**Kick-off: helping hands stand with magnifier**

Hobbyists and repairers who solder wires, small boards and model parts need both hands for the iron and the solder. We want a small weighted bench stand that holds the work in two spring clips and puts a magnifier in front of it. It has no lamp. It is a cheap product, sold on price, and we plan 100,000 a year.

What it has to do:

- **Bench space:** the foot takes no more than 60 x 60 mm. The whole stand weighs no more than 500 g, for shipping.
- **Setting:** each clip and the magnifier is aimed on its own, without tools. Each joint in the arms swings at least 80° each way when no other arm is in its path.
- **Holding:** with no more than 0.5 N m from the fingers, every locked joint holds at least 0.2 N m.
- **Sideways shift:** the two clips move together by at least 60 mm relative to the foot. Once locked, this resists a 20 N push.
- **Clips:** they open at least 8 mm at the tip under a thumb push of no more than 20 N, and grip with at least 3 N at the tip.
- **Load:** it stands with 100 g of work shared by the clips and the arms drawn in. It should also stand with 50 g held 50 mm beyond the front of the foot, however the arms are set.
- **Magnifier:** 2 to 3 times, with a clear view at least 40 mm across.
- **Surroundings:** indoors, with flux, solder splashes and sweaty fingers. It must not rust in normal use.

Processes and suppliers are open. Please come back with a layout, the sums behind the joints, and a plain statement of anything that misses.

## Design

### What the loads really are

The work is light: 100 g is 1 N. Two things govern, tipping and joint grip.

They are linked, because a joint need only hold until the stand tips. Take a 230 g foot with its centre 29 mm inside the front edge, and 2.7 N of arms and work hung from a joint 18 mm inside that edge. It tips forwards when the moment at the joint reaches 2.3 × 29 + 2.7 × 18 = 115 N mm. The 0.2 N m in the brief therefore leaves a margin for tugs on a wire.

### Choosing the layout

| Question | Chosen | Alternative | Why it loses |
|---|---|---|---|
| Foot | iron casting with its upright | steel plate 60 x 60 x 8 mm (226 g) with a post | equal ballast, but a second piece and another joint to make |
| Joints | two balls between two plates, one screw | one ball in a cup | a 7.5 mm ball on a 4 mm neck swings less than 58° in a cup that reaches past its middle |
| Sideways shift | bar sliding through a collar | bar fixed at its middle | no shift at all |
| Magnifier | lens and rim in one acrylic moulding | glass lens in a metal ring | the glass alone weighs 19 g against 9 g, at the end of an arm |

One double joint lifts a crossbar off the foot. A joint at each end of the bar carries a clip. A second collar on the bar carries the lens through a fourth joint. That makes eight balls and four equal clamps.

### Making one nut hold two balls

The screw passes midway between the balls, so each gets half of its tension. The balls sit on coined 105° cones and keep the plates 5.6 mm apart, so all the tension goes into the balls.

- **Tension:** at 0.5 N m and a friction of 0.18, F = 500 / (0.11 + 0.37 + 0.58) = 470 N. The terms are thread pitch, thread friction and friction under the nut.
- **Hold:** the seat ring has a radius of 2.28 mm and its flank pushes at 37.5° to the screw. The weakest way, about the screw's axis, each ball holds 2 × 0.18 × (235 / cos 37.5°) × 2.28 = 240 N mm.
- **Plate:** the bending moment is 235 × 9.25 = 2,170 N mm. The section beside the screw hole is (11 − 4.3) × 1.9² / 6 = 4.0 mm³, which gives about 540 MPa. Hard-rolled strip yields at 550 MPa or more. At 1.5 mm thick the stress would be about 870 MPa.

The necks swing in the gap between the plates. Round a ball, the plate edges lie at most 6.5 mm from its centre and the arms thicken no nearer than 7.4 mm, so every ball passes 90° each way. Out of that plane a neck tilts only 6 to 8°; the user spins the ball about its stem instead.

The wing nut is an ordinary M4 nut in a sheet shell about 23 mm across its wings. The other hand holds the screw's flat paddle.

### Sliding and locking the bar

The bar is 7.94 mm across and 106 mm long between its shoulders. Its end balls are 7.5 mm, so both 8.1 mm collar bores pass over them. Two 13 mm collars leave 106 − 26 = 80 mm of travel.

A thumbscrew pushes the bar against the far side of the bore. At 0.3 N m it presses with 300 / 0.68 = 440 N, so the bar resists about 2 × 0.18 × 440 = 158 N.

### A clip that grips but still opens

Two folded sheet jaws turn on a rivet, with a torsion spring round it. The spring, of 17-7 PH stainless wire, gives 3.4 N mm a degree and is wound 23° when shut.

- **Shut:** 78 N mm / 22 mm = 3.5 N at the nose.
- **Open by 29.4°:** 178 N mm / 12.5 mm = 14 N at the thumb pad, with the nose about 11 mm open.

The fixed jaw's tail is rolled into a split tube over a ball pin. A wrapped sleeve and a thumbscrew squeeze it shut, so the clip can also turn or come off.

### Materials and processes at 100,000 a year

| Piece (count) | Material | Process | What it asks of the shape |
|---|---|---|---|
| Base (1) | cast iron, black paint | green sand casting; spot, drill, ream | draft, round edges, no core |
| Ball stud, crossbar, lens socket (1 each), collar (2) | 11SMnPb30, nickel | bar lathe | stock diameters, necks a tool can reach |
| Joint plate (8) | C45 strip, rolled hard, nickel | progressive die | holes wider than the strip is thick |
| Thumbscrew (8) | C10C, nickel | cold heading, thread rolling, pinched paddle | shallow ribs |
| Ball pin, rivet (2 each) | C10C, nickel | cold heading | simple round forms |
| Wing shell (4), clip sleeve (2) | DC01, nickel | press; multi-slide | one thickness, bend radii |
| Fixed and moving jaw (2 each) | cold-rolled strip of S355 strength, nickel | press; tail rolled on a mandrel | one thickness, play at the pivot |
| Clip spring (2) | 17-7 PH stainless wire | coiling, then hardening | legs formed wider than they sit |
| Lens (1) | acrylic | injection moulding | draft, cored boss |
| Nut (4) | ISO 4032 M4 | bought | none |

One thumbscrew serves all eight places. Its 13.5 mm shank passes two plates and their gap (9.4 mm), the shell's floor (0.6 mm) and the nut (3.2 mm).

### Putting it together

1. Drop the nuts into their shells and bend two tabs over each.
2. Nest each pair of jaws round a spring and flare the rivet. Add sleeve, ball pin and thumbscrew.
3. Glue the lens into its socket and clamp the socket to the lens collar.
4. Press the stud into the base until its coned shoulder seats.
5. Put the main collar on the bar, lock it, and clamp its ball to the stud's.
6. Slide the lens collar over the bar's end, then clamp on both clips.

### Check against the brief

| Target | Verdict |
|---|---|
| Foot within 60 x 60 mm | Met: 50 x 50 mm |
| Mass up to 500 g | Met: about 400 g |
| No tools | Met: wing nuts and thumbscrews |
| Swing of 80° | Met: over 90° at each joint taken alone |
| Hold of 0.2 N m | To be tested: 0.24 N m by sum, with assumed friction |
| Shift of 60 mm | Met: 80 mm, of which the shorter bar asked for below must keep just over 60 mm |
| 20 N along the bar | Missed. The collar grips the bar with about 158 N by sum, but the stud's ball can lie 18 + 18.5 = 36.5 mm from the bar and then slips at 240 / 36.5 = 6.6 N. The main collar must be pressed straight into the iron upright, with the bar crosswise and no ball joint between, at the cost of the bar's height, swing and tilt settings. How the arms then clear the foot has to be worked out |
| Clip opens 8 mm under 20 N | Met: 11 mm at 14 N |
| 3 N at the tip | Not shown: 3.5 N by sum, but spring legs formed 4° short leave 19 × 3.4 / 22 = 2.9 N. More winding, or a closer limit on the leg angle, has to be worked out before release |
| 100 g, arms drawn in | To be tested. With the centre of mass an estimated 21 mm inside the edge, 100 g could hang 400 × 21 / 100 = 84 mm outside it |
| 50 g, 50 mm beyond the front | Missed with everything level and forwards. The centre is then an estimated 2 to 4 mm inside, which carries at most 400 × 4 / 50 = 32 g; with the bar pointing forwards, and bar and lens slid right out, the stand tips with no work at all |
| 2 to 3 times, 40 mm view | Met: 2.5 times, over 48 mm |
| No rust | To be tested: the nickel and paint. The clip springs have neither, and flux and sweat would rust plain spring steel, so they are of 17-7 PH stainless wire, hardened after coiling; common stainless would stay bent after a full opening |
| Low price | Not costed |

Weak spots, of which I accept all but the first two:

- **Reach:** with the bar pointing forwards and slid right out, and the lens at its outer end, the stand tips over even with empty clips. A fall can throw hot work at someone, so the bar must be held crosswise, as the 20 N push also asks, and be shortened to just over 60 mm of travel, on a foot with more bench, up to 60 x 60 mm, and more iron, up to 500 g in all. The iron and the lens collar's reach have to be worked out, then tested with 50 g held 50 mm beyond the front and the arms out to each side.
- **Plates:** they have almost no margin at 0.5 N m. An oiled thread or a harder twist will bow them. This stays open: they need thicker strip, sized for an oiled thread, and a longer screw to suit.
- **Clips:** the pad needs 6.2 N before it moves at all. The last few millimetres of the nose are smooth, so thin wire holds better in the teeth.
- **Lens:** acrylic scratches, and a hot iron marks it. Its crown stands 0.15 mm proud of the rim on each face. A larger lens would show more but put more weight on the arm.

### Not ready to ship: it tips and slips

The model that follows still has the ball joint under the bar, the long bar, the 50 mm foot, the 1.9 mm plates and clip springs wound only 23°. All of these hold up its release, because a fall can burn.

design.py (build123d, millimetres) builds the pieces and their assembly, and ends with product, the parts list, where each made piece names the folder of its shop programs. Its other words: bodies: what moves as one, the first standing still; joins: how the copies of a body hold; joints: a tree, each at 0 in the pose drawn; stops: copies that meet at the end of a range; springs: their two ends; order: each copy with the way it comes from, and how far; show: about six seconds of the product at work; carries: the load of its use; yearly: how many are made in a year; spec: the ratings, loads, sizes and flows of such a product; tolerances: datums, sizes and fits that matter, by piece.

FILE: design.py
"""Helping hands: an iron foot, a crossbar, two alligator clips and a magnifier on four double ball joints."""
from math import asin, atan2, cos, degrees, hypot, pi, radians, sqrt, tan

from build123d import *


# Base: x runs from the heel to the toes
FOOT_L, HEEL_W, TOES_W, NOTCH_W, HEEL_H, TOE_H = 50, 43, 50, 21, 13.5, 11.5
FOOT_R, CAST_R, ROOT_R, DRAFT = 4, 1.2, 1.5, 2
NOTCH_X, NOTCH_ROOT_W = 29.5, 19
POST_TOP, POST_TOP_W, POST_TOP_R, POST_FOOT_W, POST_SWEEP = 54, 13.5, 7, 25, 15
POST_SIDE = [(0.7, 12.2), (26.5, 10.5), (23.5, 55), (13.7, 55), (10.5, 18.5)]  # heel, front, top, knee
STUD_X, STUD_Z, STUD_HOLE, STUD_L = 13, 47.5, 6.35, 11
SHOULDER_L, SPOT_D, SPOT_ANGLE = 2, 8.2, 118  # the stud's coned shoulder stops in a spot, sunk deeper than the cast skin wanders
SHANK_D = STUD_HOLE - 0.06  # a slip fit when plated, which spares the brittle iron
KNURL_D, KNURL_TOL, KNURL_X, KNURL_L = STUD_HOLE + 0.04, 0.015, 1.5, 4  # over the knurl's thin crests, which alone bite

# Double ball joints; NECK_L runs from a ball's centre to its shoulder
BALL_D, NECK_D, NECK_R, NECK_L = 7.5, 4, 1.5, 8
PLATE_L, PLATE_W, PLATE_T, PLATE_END_R, PLATE_CORNER_R = 29, 11, 1.9, 9, 3
SEAT_PITCH, SEAT_D, SCREW_HOLE, DIE_ROLL = 18.5, 4.2, 4.3, 0.4
PLATE_GAP, SEAT_CONE = 5.6, 105  # each ball bears midway on the flank of a coined cone
SEAT_MOUTH = BALL_D / cos(radians(SEAT_CONE / 2)) - PLATE_GAP * tan(radians(SEAT_CONE / 2))

# Thumbscrew, M4 x 0.7; z runs from the root of the paddle
THREAD_D, THREAD_PITCH, SHANK_L, RUN_OUT = 4, 0.7, 13.5, 1
PADDLE_D, PADDLE_T, PADDLE_Z, PADDLE_R, TAPER_L = 11, 2.2, 4.6, 0.4, 2.3
GROOVES, GROOVE_Z, GROOVE_PITCH, GROOVE_R, GROOVE_DEPTH = 4, 5.6, 1.8, 0.3, 0.15
SLUG_D = 5.6  # the head before it is pinched flat

# Wing shell, round an ISO 4032 M4 nut
NUT_AF, NUT_H, NUT_FACE_D = 7, 3.2, 6.3
SHELL_T, SHELL_R, POCKET_AF, TAB_W, TAB_L = 0.61, 0.35, 7.1, 3.5, 0.9
WING_W, WING_H, WING_ROOT, WING_TIP, WING_ROOT_R = 4.6, 9.5, 5.4, 11.8, 1.3
WING_START, WING_CREST, WING_CREST_R = 3, 6.5, 3

# Crossbar of 5/16 inch stock, collars, and lens socket of 3/8 inch stock
BAR_D, BAR_L, EDGE = 7.938, 106, 0.3
COLLAR_D, COLLAR_L, COLLAR_X, COLLAR_BORE, STEP_D = 13, 13, 11.5, 8.1, 8
CROSS_Z = -1  # the bore lies away from the screw, whose thread is then as long as a nut's
CROSS_X, BAR_Z = COLLAR_X + COLLAR_L / 2, CROSS_Z - (COLLAR_BORE - BAR_D) / 2
SOCKET_D, SOCKET_L = 9.525, 12
SOCKET_BORE, SOCKET_DEPTH, SOCKET_SINK = 7.5, 8.5, 8.3

# Behind each ball's neck: (diameter, from, to)
STUD_STEPS = [(BAR_D, NECK_L, NECK_L + SHOULDER_L)]
BAR_STEPS = [(BAR_D, NECK_L, NECK_L + BAR_L)]
COLLAR_STEPS = [(STEP_D, NECK_L, COLLAR_X), (COLLAR_D, COLLAR_X, COLLAR_X + COLLAR_L)]
SOCKET_STEPS = [(SOCKET_D, NECK_L, NECK_L + SOCKET_L)]

# Magnifier: lens, rim and boss are one clear moulding
RIM_D, RIM_H, RIM_R, RIM_INNER_R, BOSS_D, BOSS_START, BOSS_END = 57, 5.5, 1.6, 1, 9.2, 26, 35
LENS_D = 49.5
LENS_EDGE, LENS_R, LENS_BLEND = 2, 162, 0.4  # a focal length of 165 mm, for 2.5 times
SPIGOT_D, SPIGOT_L, SPIGOT_R = 7.3, 8, 0.5
CORE_D, CORE_DEPTH = 3.4, 15  # the boss is cored as far as the rim, for an even wall

# Clip: x runs from the pivot to the nose, z from a jaw's back to its teeth
JAW_T, JAW_R, JAW_L, JAW_SLOPE, NOSE_W, INNER_W, OUTER_W = 0.46, 1.1, 22, 7.25, 3.8, 6.2, 7.4
PIVOT_X, PIVOT_H, PIVOT_HOLE = 40, 4.1, 2.1  # PIVOT_X runs from the ball's centre
TEETH, TOOTH_X, TOOTH_PITCH, TOOTH_H, TOOTH_PLAY = 4, 10, 2.5, 0.8, 0.04
PAD_D, PAD_X, PAD_H = 8.4, -12.5, 1.5
TAIL_BORE, PIN_D, PIN_L = 4.5, 4.4, 20  # the ball pin runs on inside the split tail
TAIL_D, TAIL_R, TAIL_FRONT, TAIL_SLANT, TAIL_END, SEAM_W = TAIL_BORE + 2 * JAW_T, 2.65, -17, 4, -32, 0.6
# The channels: (x, width, corner radius). From BITE_ROW on, both are equally wide
BITE_ROW = (8, 5.4, JAW_R)
FIXED_ROWS = [(TAIL_END, TAIL_D, TAIL_R), (TAIL_FRONT, TAIL_D, TAIL_R), (-8, OUTER_W, JAW_R), (5, OUTER_W, JAW_R), BITE_ROW]
MOVING_ROWS = [(PAD_X, INNER_W, JAW_R), (4, INNER_W, JAW_R), BITE_ROW]
# The edges of their walls behind the teeth: (x, z)
FIXED_WALL, FIXED_EAR_R = [(8, 2.4), (5.5, 2.7), (3.6, 6.4), (-4, 6.4), (-7, 2.5), (TAIL_FRONT + 1, 2.5)], 5
MOVING_WALL, MOVING_EAR_R = [(7, 2.3), (4, 2.7), (2, 6.2), (-2.4, 6.2), (-6.5, 2), (-9, 2), (-11, PAD_H)], 2.5
RIVET_D, RIVET_HEAD, RIVET_HEAD_H, RIVET_BORE, RIVET_FLOOR, RIVET_GRIP = 2, 3.2, 0.6, 1.3, 1.8, OUTER_W / 2
WIRE_D, COIL_D, COIL_PITCH, COILS, LEG_L, PRELOAD = 1.1, 6, 1.12, 3.5, 9, 23  # torsion spring
SLEEVE_T, SLEEVE_L, SLEEVE_X, SLEEVE_R, SLEEVE_BEND = 1.52, 10.5, 12.7, 3.7, 0.8
LAP_Z, LAP_GAP, LAP_ENDS = 2.4, 0.04, (3.1, 4.5)  # the inner lap lies under the outer, and butts against its bend
LAP_TOP = LAP_Z + LAP_GAP + 2 * SLEEVE_T

STUD_BALL, SPOT_SLOPE = Vector(STUD_X + STUD_L + NECK_L, 0, STUD_Z), tan(radians(90 - SPOT_ANGLE / 2))
SPOT_X, CONE_L = STUD_X + STUD_L - SHOULDER_L + (SPOT_D - BAR_D) / 2 * SPOT_SLOPE, (BAR_D - SHANK_D) / 2 * SPOT_SLOPE
LEG_SPREAD = JAW_SLOPE + degrees(asin((PIVOT_H - JAW_T - WIRE_D / 2) / hypot(LEG_L, COIL_D / 2)) - atan2(COIL_D / 2, LEG_L))
LOW, STANDING = (Align.CENTER, Align.MIN), (Align.CENTER, Align.CENTER, Align.MIN)


def make_base(drilled=True):
    with BuildPart() as foot:
        with BuildSketch() as plan:
            half = [(0, HEEL_W / 2), (FOOT_L, TOES_W / 2), (FOOT_L, NOTCH_W / 2), (NOTCH_X, NOTCH_ROOT_W / 2)]
            Polygon(*[(x, -y) for x, y in half], *half[::-1], align=None)
            fillet(plan.vertices(), FOOT_R)
        extrude(amount=HEEL_H + 1, taper=DRAFT)
        split(bisect_by=Plane((0, 0, HEEL_H), z_dir=(HEEL_H - TOE_H, 0, FOOT_L)), keep=Keep.BOTTOM)
        fillet(foot.faces().sort_by(Axis.Z)[-1].edges(), CAST_R)
    with BuildPart() as post:
        with BuildSketch(Plane.XZ) as side:
            Polygon(*POST_SIDE, align=None)
            fillet(side.vertices().filter_by_position(Axis.Y, HEEL_H, STUD_Z), POST_SWEEP)
        extrude(amount=HEEL_W, both=True)
        with BuildSketch(Plane.YZ) as front:
            Polygon((-POST_FOOT_W / 2, 0), (POST_FOOT_W / 2, 0), (POST_TOP_W / 2, POST_TOP), (-POST_TOP_W / 2, POST_TOP), align=None)
            fillet(front.vertices().group_by(Axis.Y)[-1], POST_TOP_R)
        extrude(amount=FOOT_L, mode=Mode.INTERSECT)
        fillet(post.edges().filter_by(lambda e: max((e @ 0).Z, (e @ 1).Z) > HEEL_H and abs((e @ 0).Z - (e @ 1).Z) > 0.1), CAST_R)
    with BuildPart() as base:
        add(foot.part)
        add(post.part)
        fillet(new_edges(foot.part, post.part, combined=base.part), ROOT_R)
        if drilled:
            with Locations(Plane.YZ.offset(SPOT_X) * Pos(0, STUD_Z)):
                CounterSinkHole(STUD_HOLE / 2, SPOT_D / 2, FOOT_L, SPOT_ANGLE)
    return base.part


def ball_end(shoulder_d):
    """Half section of a ball at the origin, with its neck up to the shoulder."""
    with BuildSketch() as section:
        Circle(BALL_D / 2)
        Rectangle(NECK_L, NECK_D, align=(Align.MIN, Align.CENTER))
        with Locations((NECK_L, 0)):
            Rectangle(1, shoulder_d, align=(Align.MIN, Align.CENTER))
        fillet(section.vertices().filter_by(lambda v: abs(abs(v.Y) - NECK_D / 2) < 0.01), NECK_R - 0.01)
        split(bisect_by=Plane.ZX)
    return section.sketch


def ball_piece(*steps):
    """A ball and neck, then round steps (diameter, from, to) along x; the last has broken edges."""
    with BuildPart() as piece:
        with BuildSketch() as section:
            add(ball_end(steps[0][0]))
            for d, start, end in steps:
                with Locations((start, 0)):
                    Rectangle(end - start, d / 2, align=Align.MIN)
            chamfer(section.vertices().group_by(Axis.Y)[-1], EDGE)
        revolve(axis=Axis.X)
    return piece.part


def make_stud():
    seat = NECK_L + SHOULDER_L
    with BuildPart() as stud:
        with BuildSketch() as section:
            add(ball_end(BAR_D))
            Polygon((NECK_L, 0), (seat + CONE_L, 0), (seat + CONE_L, SHANK_D / 2), (seat, BAR_D / 2), (NECK_L, BAR_D / 2), align=None)
            for d, start, length in ((SHANK_D, NECK_L, STUD_L), (KNURL_D, seat + KNURL_X, KNURL_L)):
                with Locations((start, 0)):
                    Rectangle(length, d / 2, align=Align.MIN)
            chamfer([section.vertices().sort_by_distance((x, BAR_D / 2))[0] for x in (NECK_L, NECK_L + STUD_L)], EDGE)
        revolve(axis=Axis.X)
    return stud.part


def make_crossbar():
    with BuildPart() as bar:
        with Locations((-BAR_L / 2 - NECK_L, 0, 0)):
            add(ball_piece(*BAR_STEPS))
        split(bisect_by=Plane.YZ, keep=Keep.BOTTOM)
        mirror(about=Plane.YZ)
    return bar.part


def make_collar():
    with BuildPart() as collar:
        add(ball_piece(*COLLAR_STEPS))
        with Locations(Plane.XZ * Pos(CROSS_X, CROSS_Z)):
            Hole(COLLAR_BORE / 2)
        with BuildSketch(), Locations((CROSS_X, 0)):
            Circle(THREAD_D / 2)
        extrude(amount=COLLAR_D, mode=Mode.SUBTRACT)
    return collar.part


def make_lens_socket():
    with BuildPart() as socket:
        add(ball_piece(*SOCKET_STEPS))
        with Locations(Plane.YZ.offset(NECK_L + SOCKET_L)):
            CounterSinkHole(SOCKET_BORE / 2, SOCKET_SINK / 2, SOCKET_DEPTH, 90)
    return socket.part


def make_ball_pin():
    with BuildPart() as pin:
        with BuildSketch() as section:
            Circle(BALL_D / 2)
            Rectangle(PIN_L, PIN_D, align=(Align.MIN, Align.CENTER))
            chamfer(section.vertices().group_by(Axis.X)[-1], EDGE)
            split(bisect_by=Plane.ZX)
        revolve(axis=Axis.X)
    return pin.part


def make_plate():
    with BuildPart() as plate:
        with BuildSketch() as outline:
            SlotOverall(PLATE_L, 2 * PLATE_END_R)
            Rectangle(PLATE_L + 1, PLATE_W, mode=Mode.INTERSECT)
            fillet(outline.vertices().filter_by(lambda v: abs(v.Y) > 1), PLATE_CORNER_R)
        extrude(amount=PLATE_T)
        fillet(plate.edges().group_by(Axis.Z)[-1], DIE_ROLL)
        with Locations(Rot(X=180)), GridLocations(SEAT_PITCH, 0, 2, 1):
            CounterSinkHole(SEAT_D / 2, SEAT_MOUTH / 2, counter_sink_angle=SEAT_CONE)
        Hole(SCREW_HOLE / 2)
    return plate.part


def make_thumbscrew(pinched=True):
    """It leaves the header with a round slug on its shank, which ribbed dies pinch flat."""
    with BuildPart() as screw:
        if pinched:
            with BuildSketch(Plane.XZ), Locations((0, PADDLE_Z)):
                Circle(PADDLE_D / 2)
            extrude(amount=PADDLE_T / 2, both=True)
            fillet(screw.edges().filter_by(GeomType.CIRCLE), PADDLE_R)
            split(bisect_by=Plane.XY)
            with BuildSketch(Plane.YZ), Locations((0, GROOVE_Z)), GridLocations(PADDLE_T + 2 * (GROOVE_R - GROOVE_DEPTH), GROOVE_PITCH, 2, GROOVES):
                Circle(GROOVE_R)
            extrude(amount=PADDLE_D, both=True, mode=Mode.SUBTRACT)
            Cone(THREAD_D / 2, PADDLE_T / 2 - 0.1, TAPER_L, align=STANDING)
        else:
            Cylinder(SLUG_D / 2, slug_height(), align=STANDING)
        Cylinder(THREAD_D / 2, SHANK_L, align=(Align.CENTER, Align.CENTER, Align.MAX))
        chamfer(screw.edges().sort_by(Axis.Z)[0], EDGE)
    return screw.part


def slug_height():
    return round(split(make_thumbscrew(), Plane.XY, mode=Mode.PRIVATE).volume / (pi * SLUG_D**2 / 4), 2)


def make_nut():
    with BuildPart() as nut:
        with BuildSketch():
            RegularPolygon(NUT_AF / 2, 6, major_radius=False)
            Circle(THREAD_D / 2, mode=Mode.SUBTRACT)
        extrude(amount=NUT_H)
        with BuildSketch(Plane.XZ):
            face, rise = NUT_FACE_D / 2, tan(radians(30))
            Polygon((0, 0), (face, 0), (face + 1, rise), (face + 1, NUT_H - rise), (face, NUT_H), (0, NUT_H), align=None)
        revolve(mode=Mode.INTERSECT)
    return nut.part


def wing_form(inset):
    """The solid that the wing shell wraps: its outside at inset 0, its inside at SHELL_T."""
    slope = (WING_TIP - WING_ROOT) / WING_H
    with BuildPart() as form:
        for z, end_r in ((inset, WING_ROOT_R), (WING_H + 1, WING_W / 2 - 0.1)):
            reach = WING_ROOT + slope * z - inset * hypot(1, slope)
            with BuildSketch(Plane.XY.offset(z)) as plan:
                RegularPolygon(POCKET_AF / 2 + SHELL_T - inset, 6, major_radius=False)
                Rectangle(2 * reach, WING_W - 2 * inset)
                corners = plan.vertices().group_by(lambda v: round(abs(v.X), 3))
                for group, radius in zip(corners, (SHELL_R + SHELL_T + 0.1 - inset, SHELL_R + inset, end_r - inset)):
                    fillet([v for v in plan.vertices() if any(v.distance_to(c) < 0.01 for c in group)], radius)
        loft(ruled=True)
        fillet(form.edges().group_by(Axis.Z)[0], SHELL_R + SHELL_T - inset)
    return form.part


def make_wing_shell(closed=True):
    """Closed, its two tabs lie over the nut; they stand upright until the nut is in."""
    rim = SHELL_T + NUT_H - SHELL_R
    with BuildPart() as shell:
        add(wing_form(0))
        add(wing_form(SHELL_T), mode=Mode.SUBTRACT)
        with BuildSketch(Plane.XZ) as side:
            half = [(WING_TIP + 1, -1), (WING_TIP + 1, WING_H - 0.5), (WING_CREST, WING_H + 0.3), (WING_START, rim)]
            Polygon(*half, *[(-x, z) for x, z in half[::-1]], align=None)
            fillet(side.vertices().group_by(Axis.Y)[-1], WING_CREST_R)
        extrude(amount=POCKET_AF, both=True, mode=Mode.INTERSECT)
        with BuildSketch(Plane.YZ):
            with BuildLine():
                wall, bend = (POCKET_AF + SHELL_T) / 2, SHELL_R + SHELL_T / 2
                if closed:
                    arc = JernArc((wall, rim), (0, 1), bend, 90)
                    PolarLine(arc @ 1, TAB_L, 180)
                else:
                    PolarLine((wall, rim), bend * pi / 2 + TAB_L, 90)
            trace(line_width=SHELL_T)
            mirror(about=Plane.YZ)
        extrude(amount=TAB_W / 2, both=True)
        Hole(SCREW_HOLE / 2)
    return shell.part


def jaw_form(rows, inset):
    """The solid that a jaw wraps: rows of (x, width, corner radius), then the round nose."""
    nose_x, height = JAW_L - NOSE_W / 2, 10
    with BuildPart() as form:
        for x, width, radius in (*rows, (nose_x, NOSE_W, JAW_R)):
            with BuildSketch(Plane.YZ.offset(x)) as section:
                with Locations((0, inset)):
                    Rectangle(width - 2 * inset, height, align=LOW)
                fillet(section.vertices().group_by(Axis.Y)[0], radius - inset)
        loft(ruled=True)
        nose = split(form.faces().sort_by(Axis.X)[-1], Plane.XZ, mode=Mode.PRIVATE)
        revolve(nose.faces(), Axis((nose_x, 0, 0), (0, 0, 1)), 180)
    return form.part


def teeth(side):
    """The toothed edge from the nose backward; side 1 and side -1 mesh."""
    bite = Pos(0, PIVOT_H - TOOTH_PLAY) * Rot(Z=-JAW_SLOPE)
    zigzag = [(TOOTH_X + i * TOOTH_PITCH / 2, side * (-1) ** i * TOOTH_H / 2) for i in range(2 * TEETH)]
    points = [(bite * Pos(x, y)).position for x, y in (*zigzag, (TOOTH_X + (TEETH - 0.25) * TOOTH_PITCH, 0), (JAW_L + 1, 0))]
    return [(p.X, p.Y) for p in points[::-1]]


def fixed_form(inset):
    return jaw_form(FIXED_ROWS, inset)


def make_fixed_jaw(rolled=True):
    """The tail leaves the press as a U, and is then rolled shut but for a seam."""
    tail_h = TAIL_D + 0.1 if rolled else (TAIL_D - SEAM_W) / 2 + (TAIL_D - JAW_T) * pi / 4
    with BuildPart() as jaw:
        add(fixed_form(0))
        add(fixed_form(JAW_T), mode=Mode.SUBTRACT)
        if rolled:
            with BuildSketch(Plane.YZ.offset(TAIL_FRONT)):
                Rectangle(2 * TAIL_D, 2 * TAIL_D, align=LOW)
            extrude(amount=TAIL_END - TAIL_FRONT, mode=Mode.SUBTRACT)
            with BuildSketch(Plane.YZ.offset(TAIL_FRONT)), Locations((0, TAIL_D / 2)):
                RectangleRounded(TAIL_D, TAIL_D, TAIL_R)
                RectangleRounded(TAIL_BORE, TAIL_BORE, TAIL_R - JAW_T, mode=Mode.SUBTRACT)
                Rectangle(SEAM_W, TAIL_D, align=LOW, mode=Mode.SUBTRACT)
            extrude(amount=TAIL_END - TAIL_FRONT)
        with BuildSketch(Plane.XZ) as side:
            Polygon((TAIL_END, -1), (JAW_L + 1, -1), *teeth(1), *FIXED_WALL, (TAIL_FRONT - TAIL_SLANT, tail_h), (TAIL_END, tail_h), align=None)
            fillet(side.vertices().filter_by_position(Axis.X, -FIXED_EAR_R, FIXED_EAR_R), FIXED_EAR_R)
        extrude(amount=OUTER_W, both=True, mode=Mode.INTERSECT)
        with Locations(Plane.XZ * Pos(0, PIVOT_H)):
            Hole(PIVOT_HOLE / 2)
    return jaw.part


def lever_form(inset):
    with BuildPart() as form:
        with Locations((PAD_X, 0, inset)):
            Cylinder(PAD_D / 2 - inset, 10, align=STANDING)
        fillet(form.edges().sort_by(Axis.Z)[0], JAW_R - inset)
        add(jaw_form(MOVING_ROWS, inset))
    return form.part


def make_moving_jaw():
    with BuildPart() as jaw:
        add(lever_form(0))
        add(lever_form(JAW_T), mode=Mode.SUBTRACT)
        with BuildSketch(Plane.XZ) as side:
            end = PAD_X - PAD_D
            Polygon((end, -1), (JAW_L + 1, -1), *teeth(-1), *MOVING_WALL, (end, PAD_H), align=None)
            fillet(side.vertices().group_by(Axis.Y)[-1], MOVING_EAR_R)
        extrude(amount=PAD_D, both=True, mode=Mode.INTERSECT)
        with Locations(Plane.XZ * Pos(0, PIVOT_H)):
            Hole(PIVOT_HOLE / 2)
    return jaw.part


def make_rivet(flared=True):
    """Semi-tubular, along y; its hollow end is flared after fitting."""
    wall = (RIVET_D - RIVET_BORE) / 2
    proud = wall if flared else wall * (RIVET_HEAD**2 - RIVET_BORE**2) / (RIVET_D**2 - RIVET_BORE**2)
    with BuildPart() as rivet:
        with BuildSketch():
            with Locations((0, -RIVET_GRIP - RIVET_HEAD_H)):
                Rectangle(RIVET_HEAD / 2, RIVET_HEAD_H, align=Align.MIN)
                Rectangle(RIVET_D / 2, RIVET_HEAD_H + 2 * RIVET_GRIP + proud, align=Align.MIN)
            if flared:
                with Locations((0, RIVET_GRIP)):
                    Rectangle(RIVET_HEAD / 2, wall, align=Align.MIN)
            with Locations((0, RIVET_FLOOR)):
                Rectangle(RIVET_BORE / 2, OUTER_W, align=Align.MIN, mode=Mode.SUBTRACT)
        revolve(axis=Axis.Y)
    return rivet.part


def leg_tip(side):
    """Where a spring leg ends, with the coil along z and the legs toward -x."""
    turns = COILS - LEG_SPREAD / 180
    return (Rot(Z=-side * LEG_SPREAD) * Pos(-LEG_L, side * COIL_D / 2, side * turns * COIL_PITCH / 2)).position

def make_spring():
    height = 2 * leg_tip(1).Z
    with BuildPart() as spring:
        coil = Pos(Z=-height / 2) * Rot(Z=LEG_SPREAD - 90) * Edge.make_helix(COIL_PITCH, height, COIL_D / 2)
        with BuildSketch(Plane(coil @ 0, z_dir=coil % 0)):
            Circle(WIRE_D / 2)
        sweep(path=coil, is_frenet=True)
        for end, side in ((0, -1), (1, 1)):
            leg = leg_tip(side) - coil @ end
            with BuildSketch(Plane(leg_tip(side), z_dir=-leg)):
                Circle(WIRE_D / 2 - 0.01)
            extrude(amount=LEG_L + 0.1)
    return spring.part

def make_sleeve():
    """A strip wrapped round the clip's tail; its ends lap, and are tapped together."""
    mid, inner, outer = SLEEVE_R + SLEEVE_T / 2, LAP_Z + SLEEVE_T / 2, LAP_TOP - SLEEVE_T / 2
    with BuildPart() as sleeve:
        with BuildSketch(Plane.YZ):
            with BuildLine():
                FilletPolyline((LAP_ENDS[0], inner), (-mid, inner), (-mid, 0), radius=SLEEVE_BEND + SLEEVE_T / 2)
                CenterArc((0, 0), mid, 180, 180)
                FilletPolyline((mid, 0), (mid, outer), (-LAP_ENDS[1], outer), radius=SLEEVE_BEND + SLEEVE_T / 2)
            trace(line_width=SLEEVE_T)
        extrude(amount=SLEEVE_L / 2, both=True)
        with BuildSketch():
            Circle(THREAD_D / 2)
        extrude(amount=2 * outer, mode=Mode.SUBTRACT)
    return sleeve.part


def boss_core():
    with BuildPart() as core:
        with BuildSketch(Plane.YZ.offset(-BOSS_END - SPIGOT_L)):
            Circle(CORE_D / 2)
        extrude(amount=CORE_DEPTH, taper=1)
        fillet(core.edges().sort_by(Axis.X)[-1], CORE_D / 3)
    return core.part


def make_lens():
    """A biconvex lens within a rounded rim, with a boss and a spigot toward -x."""
    inner, top = LENS_D / 2, RIM_H / 2
    lean, rise = top * tan(radians(DRAFT)), sqrt(LENS_R**2 - inner**2) - LENS_EDGE / 2
    with BuildPart() as lens:
        with BuildSketch(Plane.XZ) as section:
            Rectangle(inner + 1, RIM_D, align=(Align.MIN, Align.CENTER))
            for z in (rise, -rise):
                with Locations((0, z)):
                    Circle(LENS_R, mode=Mode.INTERSECT)
            Polygon((inner + lean, -top), (RIM_D / 2 - lean, -top), (RIM_D / 2, 0), (RIM_D / 2 - lean, top), (inner + lean, top), (inner, 0), align=None)
            for x, z, radius in ((RIM_D / 2, top, RIM_R), (inner, top, RIM_INNER_R), (inner, LENS_EDGE / 2, LENS_BLEND)):
                fillet([section.vertices().sort_by_distance((x, side * z))[0] for side in (-1, 1)], radius)
        revolve()
        with BuildSketch(Plane.YZ.offset(-BOSS_END)):
            Circle(BOSS_D / 2)
        extrude(amount=BOSS_END - BOSS_START)
        with BuildSketch(Plane.YZ.offset(-BOSS_END)):
            Circle(SPIGOT_D / 2)
        extrude(amount=-SPIGOT_L)
        fillet(lens.edges(Select.LAST).filter_by(GeomType.CIRCLE).filter_by(lambda e: e.radius < BOSS_D / 2).sort_by(Axis.X)[-1], SPIGOT_R)
        add(boss_core(), mode=Mode.SUBTRACT)
    return lens.part


def aim(at, turn, rise, roll):
    """A frame at a ball's centre, with x along the arm."""
    return Pos(at) * Rot(Z=turn) * Rot(Y=-rise) * Rot(X=roll)


def second_ball(link):
    return (link * Pos(X=SEAT_PITCH)).position


# How the arms are set; a link's z points to its wing nut
BAR_SLID, COLLARS_APART, LENS_COLLAR_ROLL = 0.5, COLLAR_D, 73.5
base_link = aim(STUD_BALL, 35.5, -24, 141)
main_collar = aim(second_ball(base_link), -70, 47.5, 73.5)
crossbar = main_collar * Pos(CROSS_X, BAR_SLID, BAR_Z) * Rot(Z=90)
lens_collar = crossbar * Rot(Z=-90) * Pos(Y=COLLARS_APART - BAR_SLID) * Rot(Y=LENS_COLLAR_ROLL) * Rot(X=180) * Pos(-CROSS_X, 0, -BAR_Z)
far_link = aim((crossbar * Pos(X=BAR_L / 2 + NECK_L)).position, 133, 2, -48)
near_link = aim((crossbar * Pos(X=-BAR_L / 2 - NECK_L)).position, 170.5, 31, 146)
lens_link = aim(lens_collar.position, 174.5, 16, -65)
pins = [aim(second_ball(far_link), 159, -28.5, 219), aim(second_ball(near_link), 186, 20.5, -49)]
lens_socket = aim(second_ball(lens_link), 177.5, 11, -40)
SLEEVE_ROLLS, WING_TURNS = (-86, 175), (140, 6, 10, 34)
PADDLE_TURNS = (130, 120, 70, 0, 80, 20, 90, 125)

links = [base_link, far_link, near_link, lens_link]
middles = [link * Pos(X=SEAT_PITCH / 2) for link in links]
wings = [m * Pos(Z=PLATE_GAP / 2 + PLATE_T) * Rot(Z=a) for m, a in zip(middles, WING_TURNS)]
sleeve_axes = [pin * Pos(X=SLEEVE_X) * Rot(X=a) for pin, a in zip(pins, SLEEVE_ROLLS)]
screws = [*[m * Rot(X=180) * Pos(Z=PLATE_GAP / 2 + PLATE_T) for m in middles],
          *[c * Pos(CROSS_X, 0, BAR_Z + BAR_D / 2 + SHANK_L) for c in (main_collar, lens_collar)],
          *[s * Pos(Z=TAIL_D / 2 + SHANK_L) for s in sleeve_axes]]
screws = [s * Rot(Z=a) for s, a in zip(screws, PADDLE_TURNS)]
fixed_jaws = [pin * Pos(PIVOT_X, 0, -TAIL_D / 2) for pin in pins]
pivots = [jaw * Pos(Z=PIVOT_H) * Rot(Y=JAW_SLOPE) for jaw in fixed_jaws]  # x along the bite
moving_jaws = [p * Rot(Y=JAW_SLOPE) * Rot(X=180) * Pos(Z=-PIVOT_H) for p in pivots]
coils = [p * Rot(X=90) for p in pivots]
magnifier = lens_socket * Pos(X=NECK_L + SOCKET_L + BOSS_END)

if __name__ == "__main__":
    plate, screw, shell, nut, collar = make_plate(), make_thumbscrew(), make_wing_shell(), make_nut(), make_collar()
    pin, sleeve, rivet, spring = make_ball_pin(), make_sleeve(), make_rivet(), make_spring()
    fixed_jaw, moving_jaw = make_fixed_jaw(), make_moving_jaw()
    assembly = Compound(children=[
        Location() * make_base(),  # Base-1
        aim(STUD_BALL, 180, 0, 0) * make_stud(),  # Ball stud-1
        *[m * Rot(X=a) * Pos(Z=PLATE_GAP / 2) * plate for m in middles for a in (0, 180)],  # Joint plate
        *[at * screw for at in screws],  # Thumbscrew
        *[at * shell for at in wings],  # Wing shell
        *[at * Pos(Z=SHELL_T) * nut for at in wings],  # Nut
        *[at * collar for at in (main_collar, lens_collar)],  # Collar
        crossbar * make_crossbar(),  # Crossbar-1
        *[at * pin for at in pins],  # Ball pin
        *[at * Pos(Z=SLEEVE_R - TAIL_D / 2) * sleeve for at in sleeve_axes],  # Clip sleeve
        *[at * fixed_jaw for at in fixed_jaws],  # Fixed jaw
        *[at * moving_jaw for at in moving_jaws],  # Moving jaw
        *[at * Rot(X=180) * rivet for at in pivots],  # Rivet
        *[at * spring for at in coils],  # Clip spring
        lens_socket * make_lens_socket(),  # Lens socket-1
        magnifier * make_lens(),  # Lens-1
    ])

STEEL, TURNED, HEADED = "steel DC01", "free-cutting steel 11SMnPb30", "cold-heading steel C10C"
HARD_STRIP = "steel C45"
STRIP = "structural steel S355"
PLATED = {"Ball stud": TURNED, "Crossbar": TURNED, "Collar": TURNED, "Lens socket": TURNED, "Thumbscrew": HEADED, "Ball pin": HEADED,
          "Rivet": HEADED, "Joint plate": HARD_STRIP, "Wing shell": STEEL, "Clip sleeve": STEEL, "Fixed jaw": STRIP, "Moving jaw": STRIP}
pieces = {name: {"folder": name.lower().replace(" ", "_"), "material": material, "finish": "nickel"} for name, material in PLATED.items()}
pieces |= {
    "Base": {"folder": "base", "material": "cast iron", "finish": "black paint"},
    "Clip spring": {"folder": "clip_spring", "material": "stainless spring steel 17-7 PH", "finish": "steel"},
    "Lens": {"folder": "lens", "material": "acrylic", "finish": "clear"},
    "Nut": {"bought": "ISO4032 M4", "finish": "nickel"},
}


def way(frame, x=0, y=0, z=0):
    return [round(v, 5) for v in (frame * Pos(x, y, z)).position - frame.position]


def spot(frame, x=0, y=0, z=0):
    return list((frame * Pos(x, y, z)).position)


def put(copy, frame, travel, **direction):
    return {"put": [copy], "from": way(frame, **direction), "travel": travel}


def ball(name, on, moves, n, copy, turn, tilt, lean, stem=None, **words):
    """A ball gripped by the plates of link n. turn: its swing between them, or its spin about a stem."""
    link = links[n - 1]
    return {"name": name, "type": "ball", "on": on, "moves": moves, "at": spot(link, 0 if moves.endswith("link") else SEAT_PITCH),
            "axis": stem or way(link, z=1), "range": {"turn": turn, "tilt": tilt, "lean": lean}, "holds_by": [f"Joint plate-{2 * n - 1}", copy], **words}


def thread(name, on, moves, frame, after):
    """A thumbscrew or wing nut, from tight to off its thread."""
    return {"name": name, "type": "screw", "on": on, "moves": moves, "at": spot(frame), "axis": way(frame, z=1),
            "pitch": THREAD_PITCH, "range": [0, UNSCREWED], "comes_out": True, "after": after}


def on_bar(name, on, moves, n, slide, turn, after):
    """A collar on the crossbar, and thumbscrew n that locks it."""
    return [thread(f"{name} lock", f"{name} collar", f"{name} screw", screws[n - 1], {"main ball.turn": -30}),
            {"name": name, "type": "turn-slide", "on": on, "moves": moves, "at": spot(crossbar), "axis": way(crossbar, x=1),
             "range": {"slide": slide, "turn": turn}, "holds_by": [f"Thumbscrew-{n}", "Crossbar-1"], "after": {f"{name} lock": EASED, **after}}]


def clamp_on(n):
    """Two plates over a pair of balls, then the screw and the wing nut."""
    link = links[n - 1]
    return [put(f"Joint plate-{2 * n}", link, 18, z=-1), put(f"Joint plate-{2 * n - 1}", link, 18, z=1),
            put(f"Thumbscrew-{n}", link, 25, z=-1), put(f"@{LINKS[n - 1]} wing nut", link, 8, z=1)]


LINKS, CLIPS = ("base", "far", "near", "lens"), ("far", "near")
CLAMPS = ["lens lock", *(f"{name} nut" for name in LINKS)]
JAW_OPEN, EASED, UNSCREWED = 29.4, 45, 2400  # degrees
LENS_SLIDE, BAR_SLIDE = 36.3, 48.8  # until a collar meets a plate of an end joint
RAISED = {"stud ball.turn": -30}  # lifts the near arm clear of the bench
UNFOLDED = {**RAISED, "lens lock": EASED, "lens.slide": 30, "lens.turn": 58}  # the wing nuts can turn all round
bodies = {"base": ["Base-1", "Ball stud-1"], "crossbar": ["Crossbar-1"], "main collar": ["Collar-1"], "main screw": ["Thumbscrew-5"],
          "lens collar": ["Collar-2"], "lens screw": ["Thumbscrew-6"], "magnifier": ["Lens socket-1", "Lens-1"]}
joins = [["Ball stud-1", "Base-1", "press"], ["Lens-1", "Lens socket-1", "glue"]]
# Every ball both spins all round its stem and swings 90 degrees or more each way between its plates. Each has one of the two as
# its turn, and its ranges end where a plate, another arm or the bench is met with the other joints as set
joints = [
    ball("stud ball", "base", "base link", 1, "Ball stud-1", [-47, 2], [-13, 3], [-10, 3], stem=[1, 0, 0]),
    ball("main ball", "base link", "main collar", 1, "Collar-1", [-132, 1], [-23, 6], [-9, 2], after=RAISED),
    *on_bar("main", "main collar", "crossbar", 5, [-LENS_SLIDE, BAR_SLIDE], [-24, 205], {**RAISED, "near elbow.turn": -110, "lens lock": EASED, "lens.slide": LENS_SLIDE}),
    *on_bar("lens", "crossbar", "lens collar", 6, [-15, LENS_SLIDE], [-56, 223], {"main lock": EASED, "main.slide": 15}),
    ball("far elbow", "crossbar", "far link", 2, "Crossbar-1", [-180, 180], [-18, 13], [-11, 8], stem=way(crossbar, x=1)),
    ball("far wrist", "far link", "far pin", 2, "Ball pin-1", [-146, 68], [-26, 9], [-9, 3]),
    ball("near elbow", "crossbar", "near link", 3, "Crossbar-1", [-238, 8], [-180, 54], [-7, 8], after=RAISED),
    ball("near wrist", "near link", "near pin", 3, "Ball pin-2", [-93, 62], [-6, 6], [-45, 48], after=RAISED),
    ball("lens elbow", "lens collar", "lens link", 4, "Collar-2", [-69, 73], [-14, 4], [-180, 180], after=UNFOLDED),
    ball("lens wrist", "lens link", "magnifier", 4, "Lens socket-1", [-113, 94], [-10, 9], [-55, 61], after=UNFOLDED),
]
stops, springs, order = [], [], []
for n, (name, middle) in enumerate(zip(LINKS, middles), 1):
    upper, lower, bolt, wing = f"Joint plate-{2 * n - 1}", f"Joint plate-{2 * n}", f"Thumbscrew-{n}", f"Wing shell-{n}"
    bodies |= {f"{name} link": [lower], f"{name} plate": [upper], f"{name} bolt": [bolt], f"{name} nut": [wing, f"Nut-{n}"]}
    joins.append([wing, f"Nut-{n}", "stake"])  # two tabs are bent over the nut, and the pocket drives its flats
    on_link = {"on": f"{name} link", "at": spot(middle), "axis": way(middle, z=1), "after": {**UNFOLDED, f"{name} nut": 360}}
    joints += [  # with the nut one turn back, the screw spins in both plates and the upper plate lifts off the balls
        {"name": f"{name} bolt", "type": "hinge", "moves": f"{name} bolt", "holds_by": [bolt, lower], **on_link},
        {"name": f"{name} plate", "type": "slide", "moves": f"{name} plate", "range": [0, THREAD_PITCH], "holds_by": [wing, upper], **on_link},
        thread(f"{name} nut", f"{name} bolt", f"{name} nut", middle, UNFOLDED)]
    order.append({"group": f"{name} wing nut", "steps": [{"put": [f"Nut-{n}"]}, put(wing, wings[n - 1], 12, z=-1)]})
for n, (name, pin_at, pivot, coil) in enumerate(zip(CLIPS, pins, pivots, coils), 1):
    fixed, moving = f"Fixed jaw-{n}", f"Moving jaw-{n}"
    bodies |= {f"{name} pin": [f"Ball pin-{n}"], f"{name} clip": [fixed, f"Rivet-{n}", f"Clip spring-{n}"], f"{name} jaw": [moving],
               f"{name} sleeve": [f"Clip sleeve-{n}"], f"{name} screw": [f"Thumbscrew-{6 + n}"]}
    joins.append([f"Rivet-{n}", fixed, "stake"])
    on_pin = {"at": spot(pin_at), "axis": way(pin_at, x=1), "after": {f"{name} lock": EASED}}
    joints += [  # the screw squeezes the split tail onto the pin
        {"name": f"{name} clip", "type": "turn-slide", "on": f"{name} pin", "moves": f"{name} clip", "holds_by": [fixed, f"Ball pin-{n}"],
         "range": {"slide": [0, PIN_L - PIVOT_X - TAIL_END], "turn": [-180, 180]}, "comes_out": True, **on_pin},
        # eased, the sleeve also slides along the tail, and off its end
        {"name": f"{name} sleeve", "type": "hinge", "on": f"{name} clip", "moves": f"{name} sleeve", "holds_by": [f"Thumbscrew-{6 + n}", fixed], **on_pin},
        thread(f"{name} lock", f"{name} sleeve", f"{name} screw", screws[5 + n], {f"{name} clip.turn": 90}),
        {"name": f"{name} jaw", "type": "hinge", "on": f"{name} clip", "moves": f"{name} jaw", "at": spot(pivot), "axis": way(pivot, y=-1), "range": [0, JAW_OPEN]}]
    stops += [{"joint": f"{name} jaw", "at": at, "between": [moving, fixed]} for at in (0, JAW_OPEN)]
    springs.append({"copy": f"Clip spring-{n}", "from": [f"{name} clip", spot(coil, *leg_tip(-1))], "to": [f"{name} jaw", spot(coil, *leg_tip(1))]})
    order.append({"group": f"{name} clip", "steps": [
        {"put": [fixed]}, put(f"Clip spring-{n}", pin_at, 15, z=1), put(moving, pivot, 15, z=1), put(f"Rivet-{n}", pivot, 12, y=1),
        put(f"Clip sleeve-{n}", pin_at, 15, x=-1), put(f"Ball pin-{n}", pin_at, 18, x=-1), put(f"Thumbscrew-{6 + n}", screws[5 + n], 8, z=1)]})
order += [
    {"group": "magnifier", "steps": [{"put": ["Lens-1"]}, put("Lens socket-1", magnifier, 12, x=-1)]},
    {"group": "lens arm", "steps": [{"put": ["Collar-2"]}, put("@magnifier", lens_socket, 20, x=1), *clamp_on(4)]},
    {"put": ["Base-1"]}, {"put": ["Ball stud-1"], "from": [1, 0, 0], "travel": 40},
    {"group": "bar", "steps": [{"put": ["Collar-1"]}, put("Crossbar-1", crossbar, 90, x=1), put("Thumbscrew-5", screws[4], 10, z=1)]},
    put("@bar", main_collar, 40, x=1), *clamp_on(1),
    put("@lens arm", crossbar, 70, x=1), put("Thumbscrew-6", screws[5], 5, z=1),
    put("@far clip", pins[0], 20, x=1), *clamp_on(2),
    put("@near clip", pins[1], 20, x=1), *clamp_on(3),
]
for name in ("Rivet", "Wing shell"):
    pieces[name]["set"] = True
M4 = {"d": THREAD_D, "pitch": THREAD_PITCH}
pieces["Thumbscrew"]["threads"] = [{**M4, "male": True, "from": [0, 0, -SHANK_L], "to": [0, 0, -RUN_OUT]}]
pieces["Collar"]["threads"] = [{**M4, "male": False, "from": [CROSS_X, 0, COLLAR_D / 2], "to": [CROSS_X, 0, CROSS_Z + COLLAR_BORE / 2]}]
pieces["Clip sleeve"]["threads"] = [{**M4, "male": False, "from": [0, 0, LAP_TOP], "to": [0, 0, LAP_Z]}]

product = {
    "name": "Helping hands stand with magnifier", "yearly": 100000,
    "pieces": pieces, "bodies": bodies, "joins": joins, "joints": joints, "stops": stops, "springs": springs, "order": order,
    "carries": [{"on": [f"Fixed jaw-{n}"], "newtons": 0.5} for n in (1, 2)],
    "tolerances": {"Ball stud": {"features": [{"at": [NECK_L + SHOULDER_L + KNURL_X + KNURL_L / 2, 0, KNURL_D / 2], "size": [-KNURL_TOL, KNURL_TOL]}]}},
    "spec": {"grams": 400, "loads": [{"joint": "base nut", "newton_metres": 0.5}, {"joint": "main lock", "newton_metres": 0.3},
                                     {"joint": "far lock", "newton_metres": 0.3}, {"joint": "far jaw", "newtons": 20}]},
    "show": [{"move": dict.fromkeys(CLAMPS, EASED), "seconds": 0.5},
             {"move": {"stud ball.turn": -40, "far elbow.turn": 52, "lens.slide": 30, "lens.turn": 58}, "seconds": 1.5},
             {"move": {"lens wrist.turn": 65, "far wrist.turn": 40, "near elbow.turn": 7, "near wrist.turn": 27}, "seconds": 1.5},
             {"move": dict.fromkeys(CLAMPS, 0), "seconds": 0.5},
             {"move": {"far jaw": JAW_OPEN, "near jaw": JAW_OPEN}, "seconds": 1},
             {"move": {"far jaw": 0, "near jaw": 0}, "seconds": 1}],
}
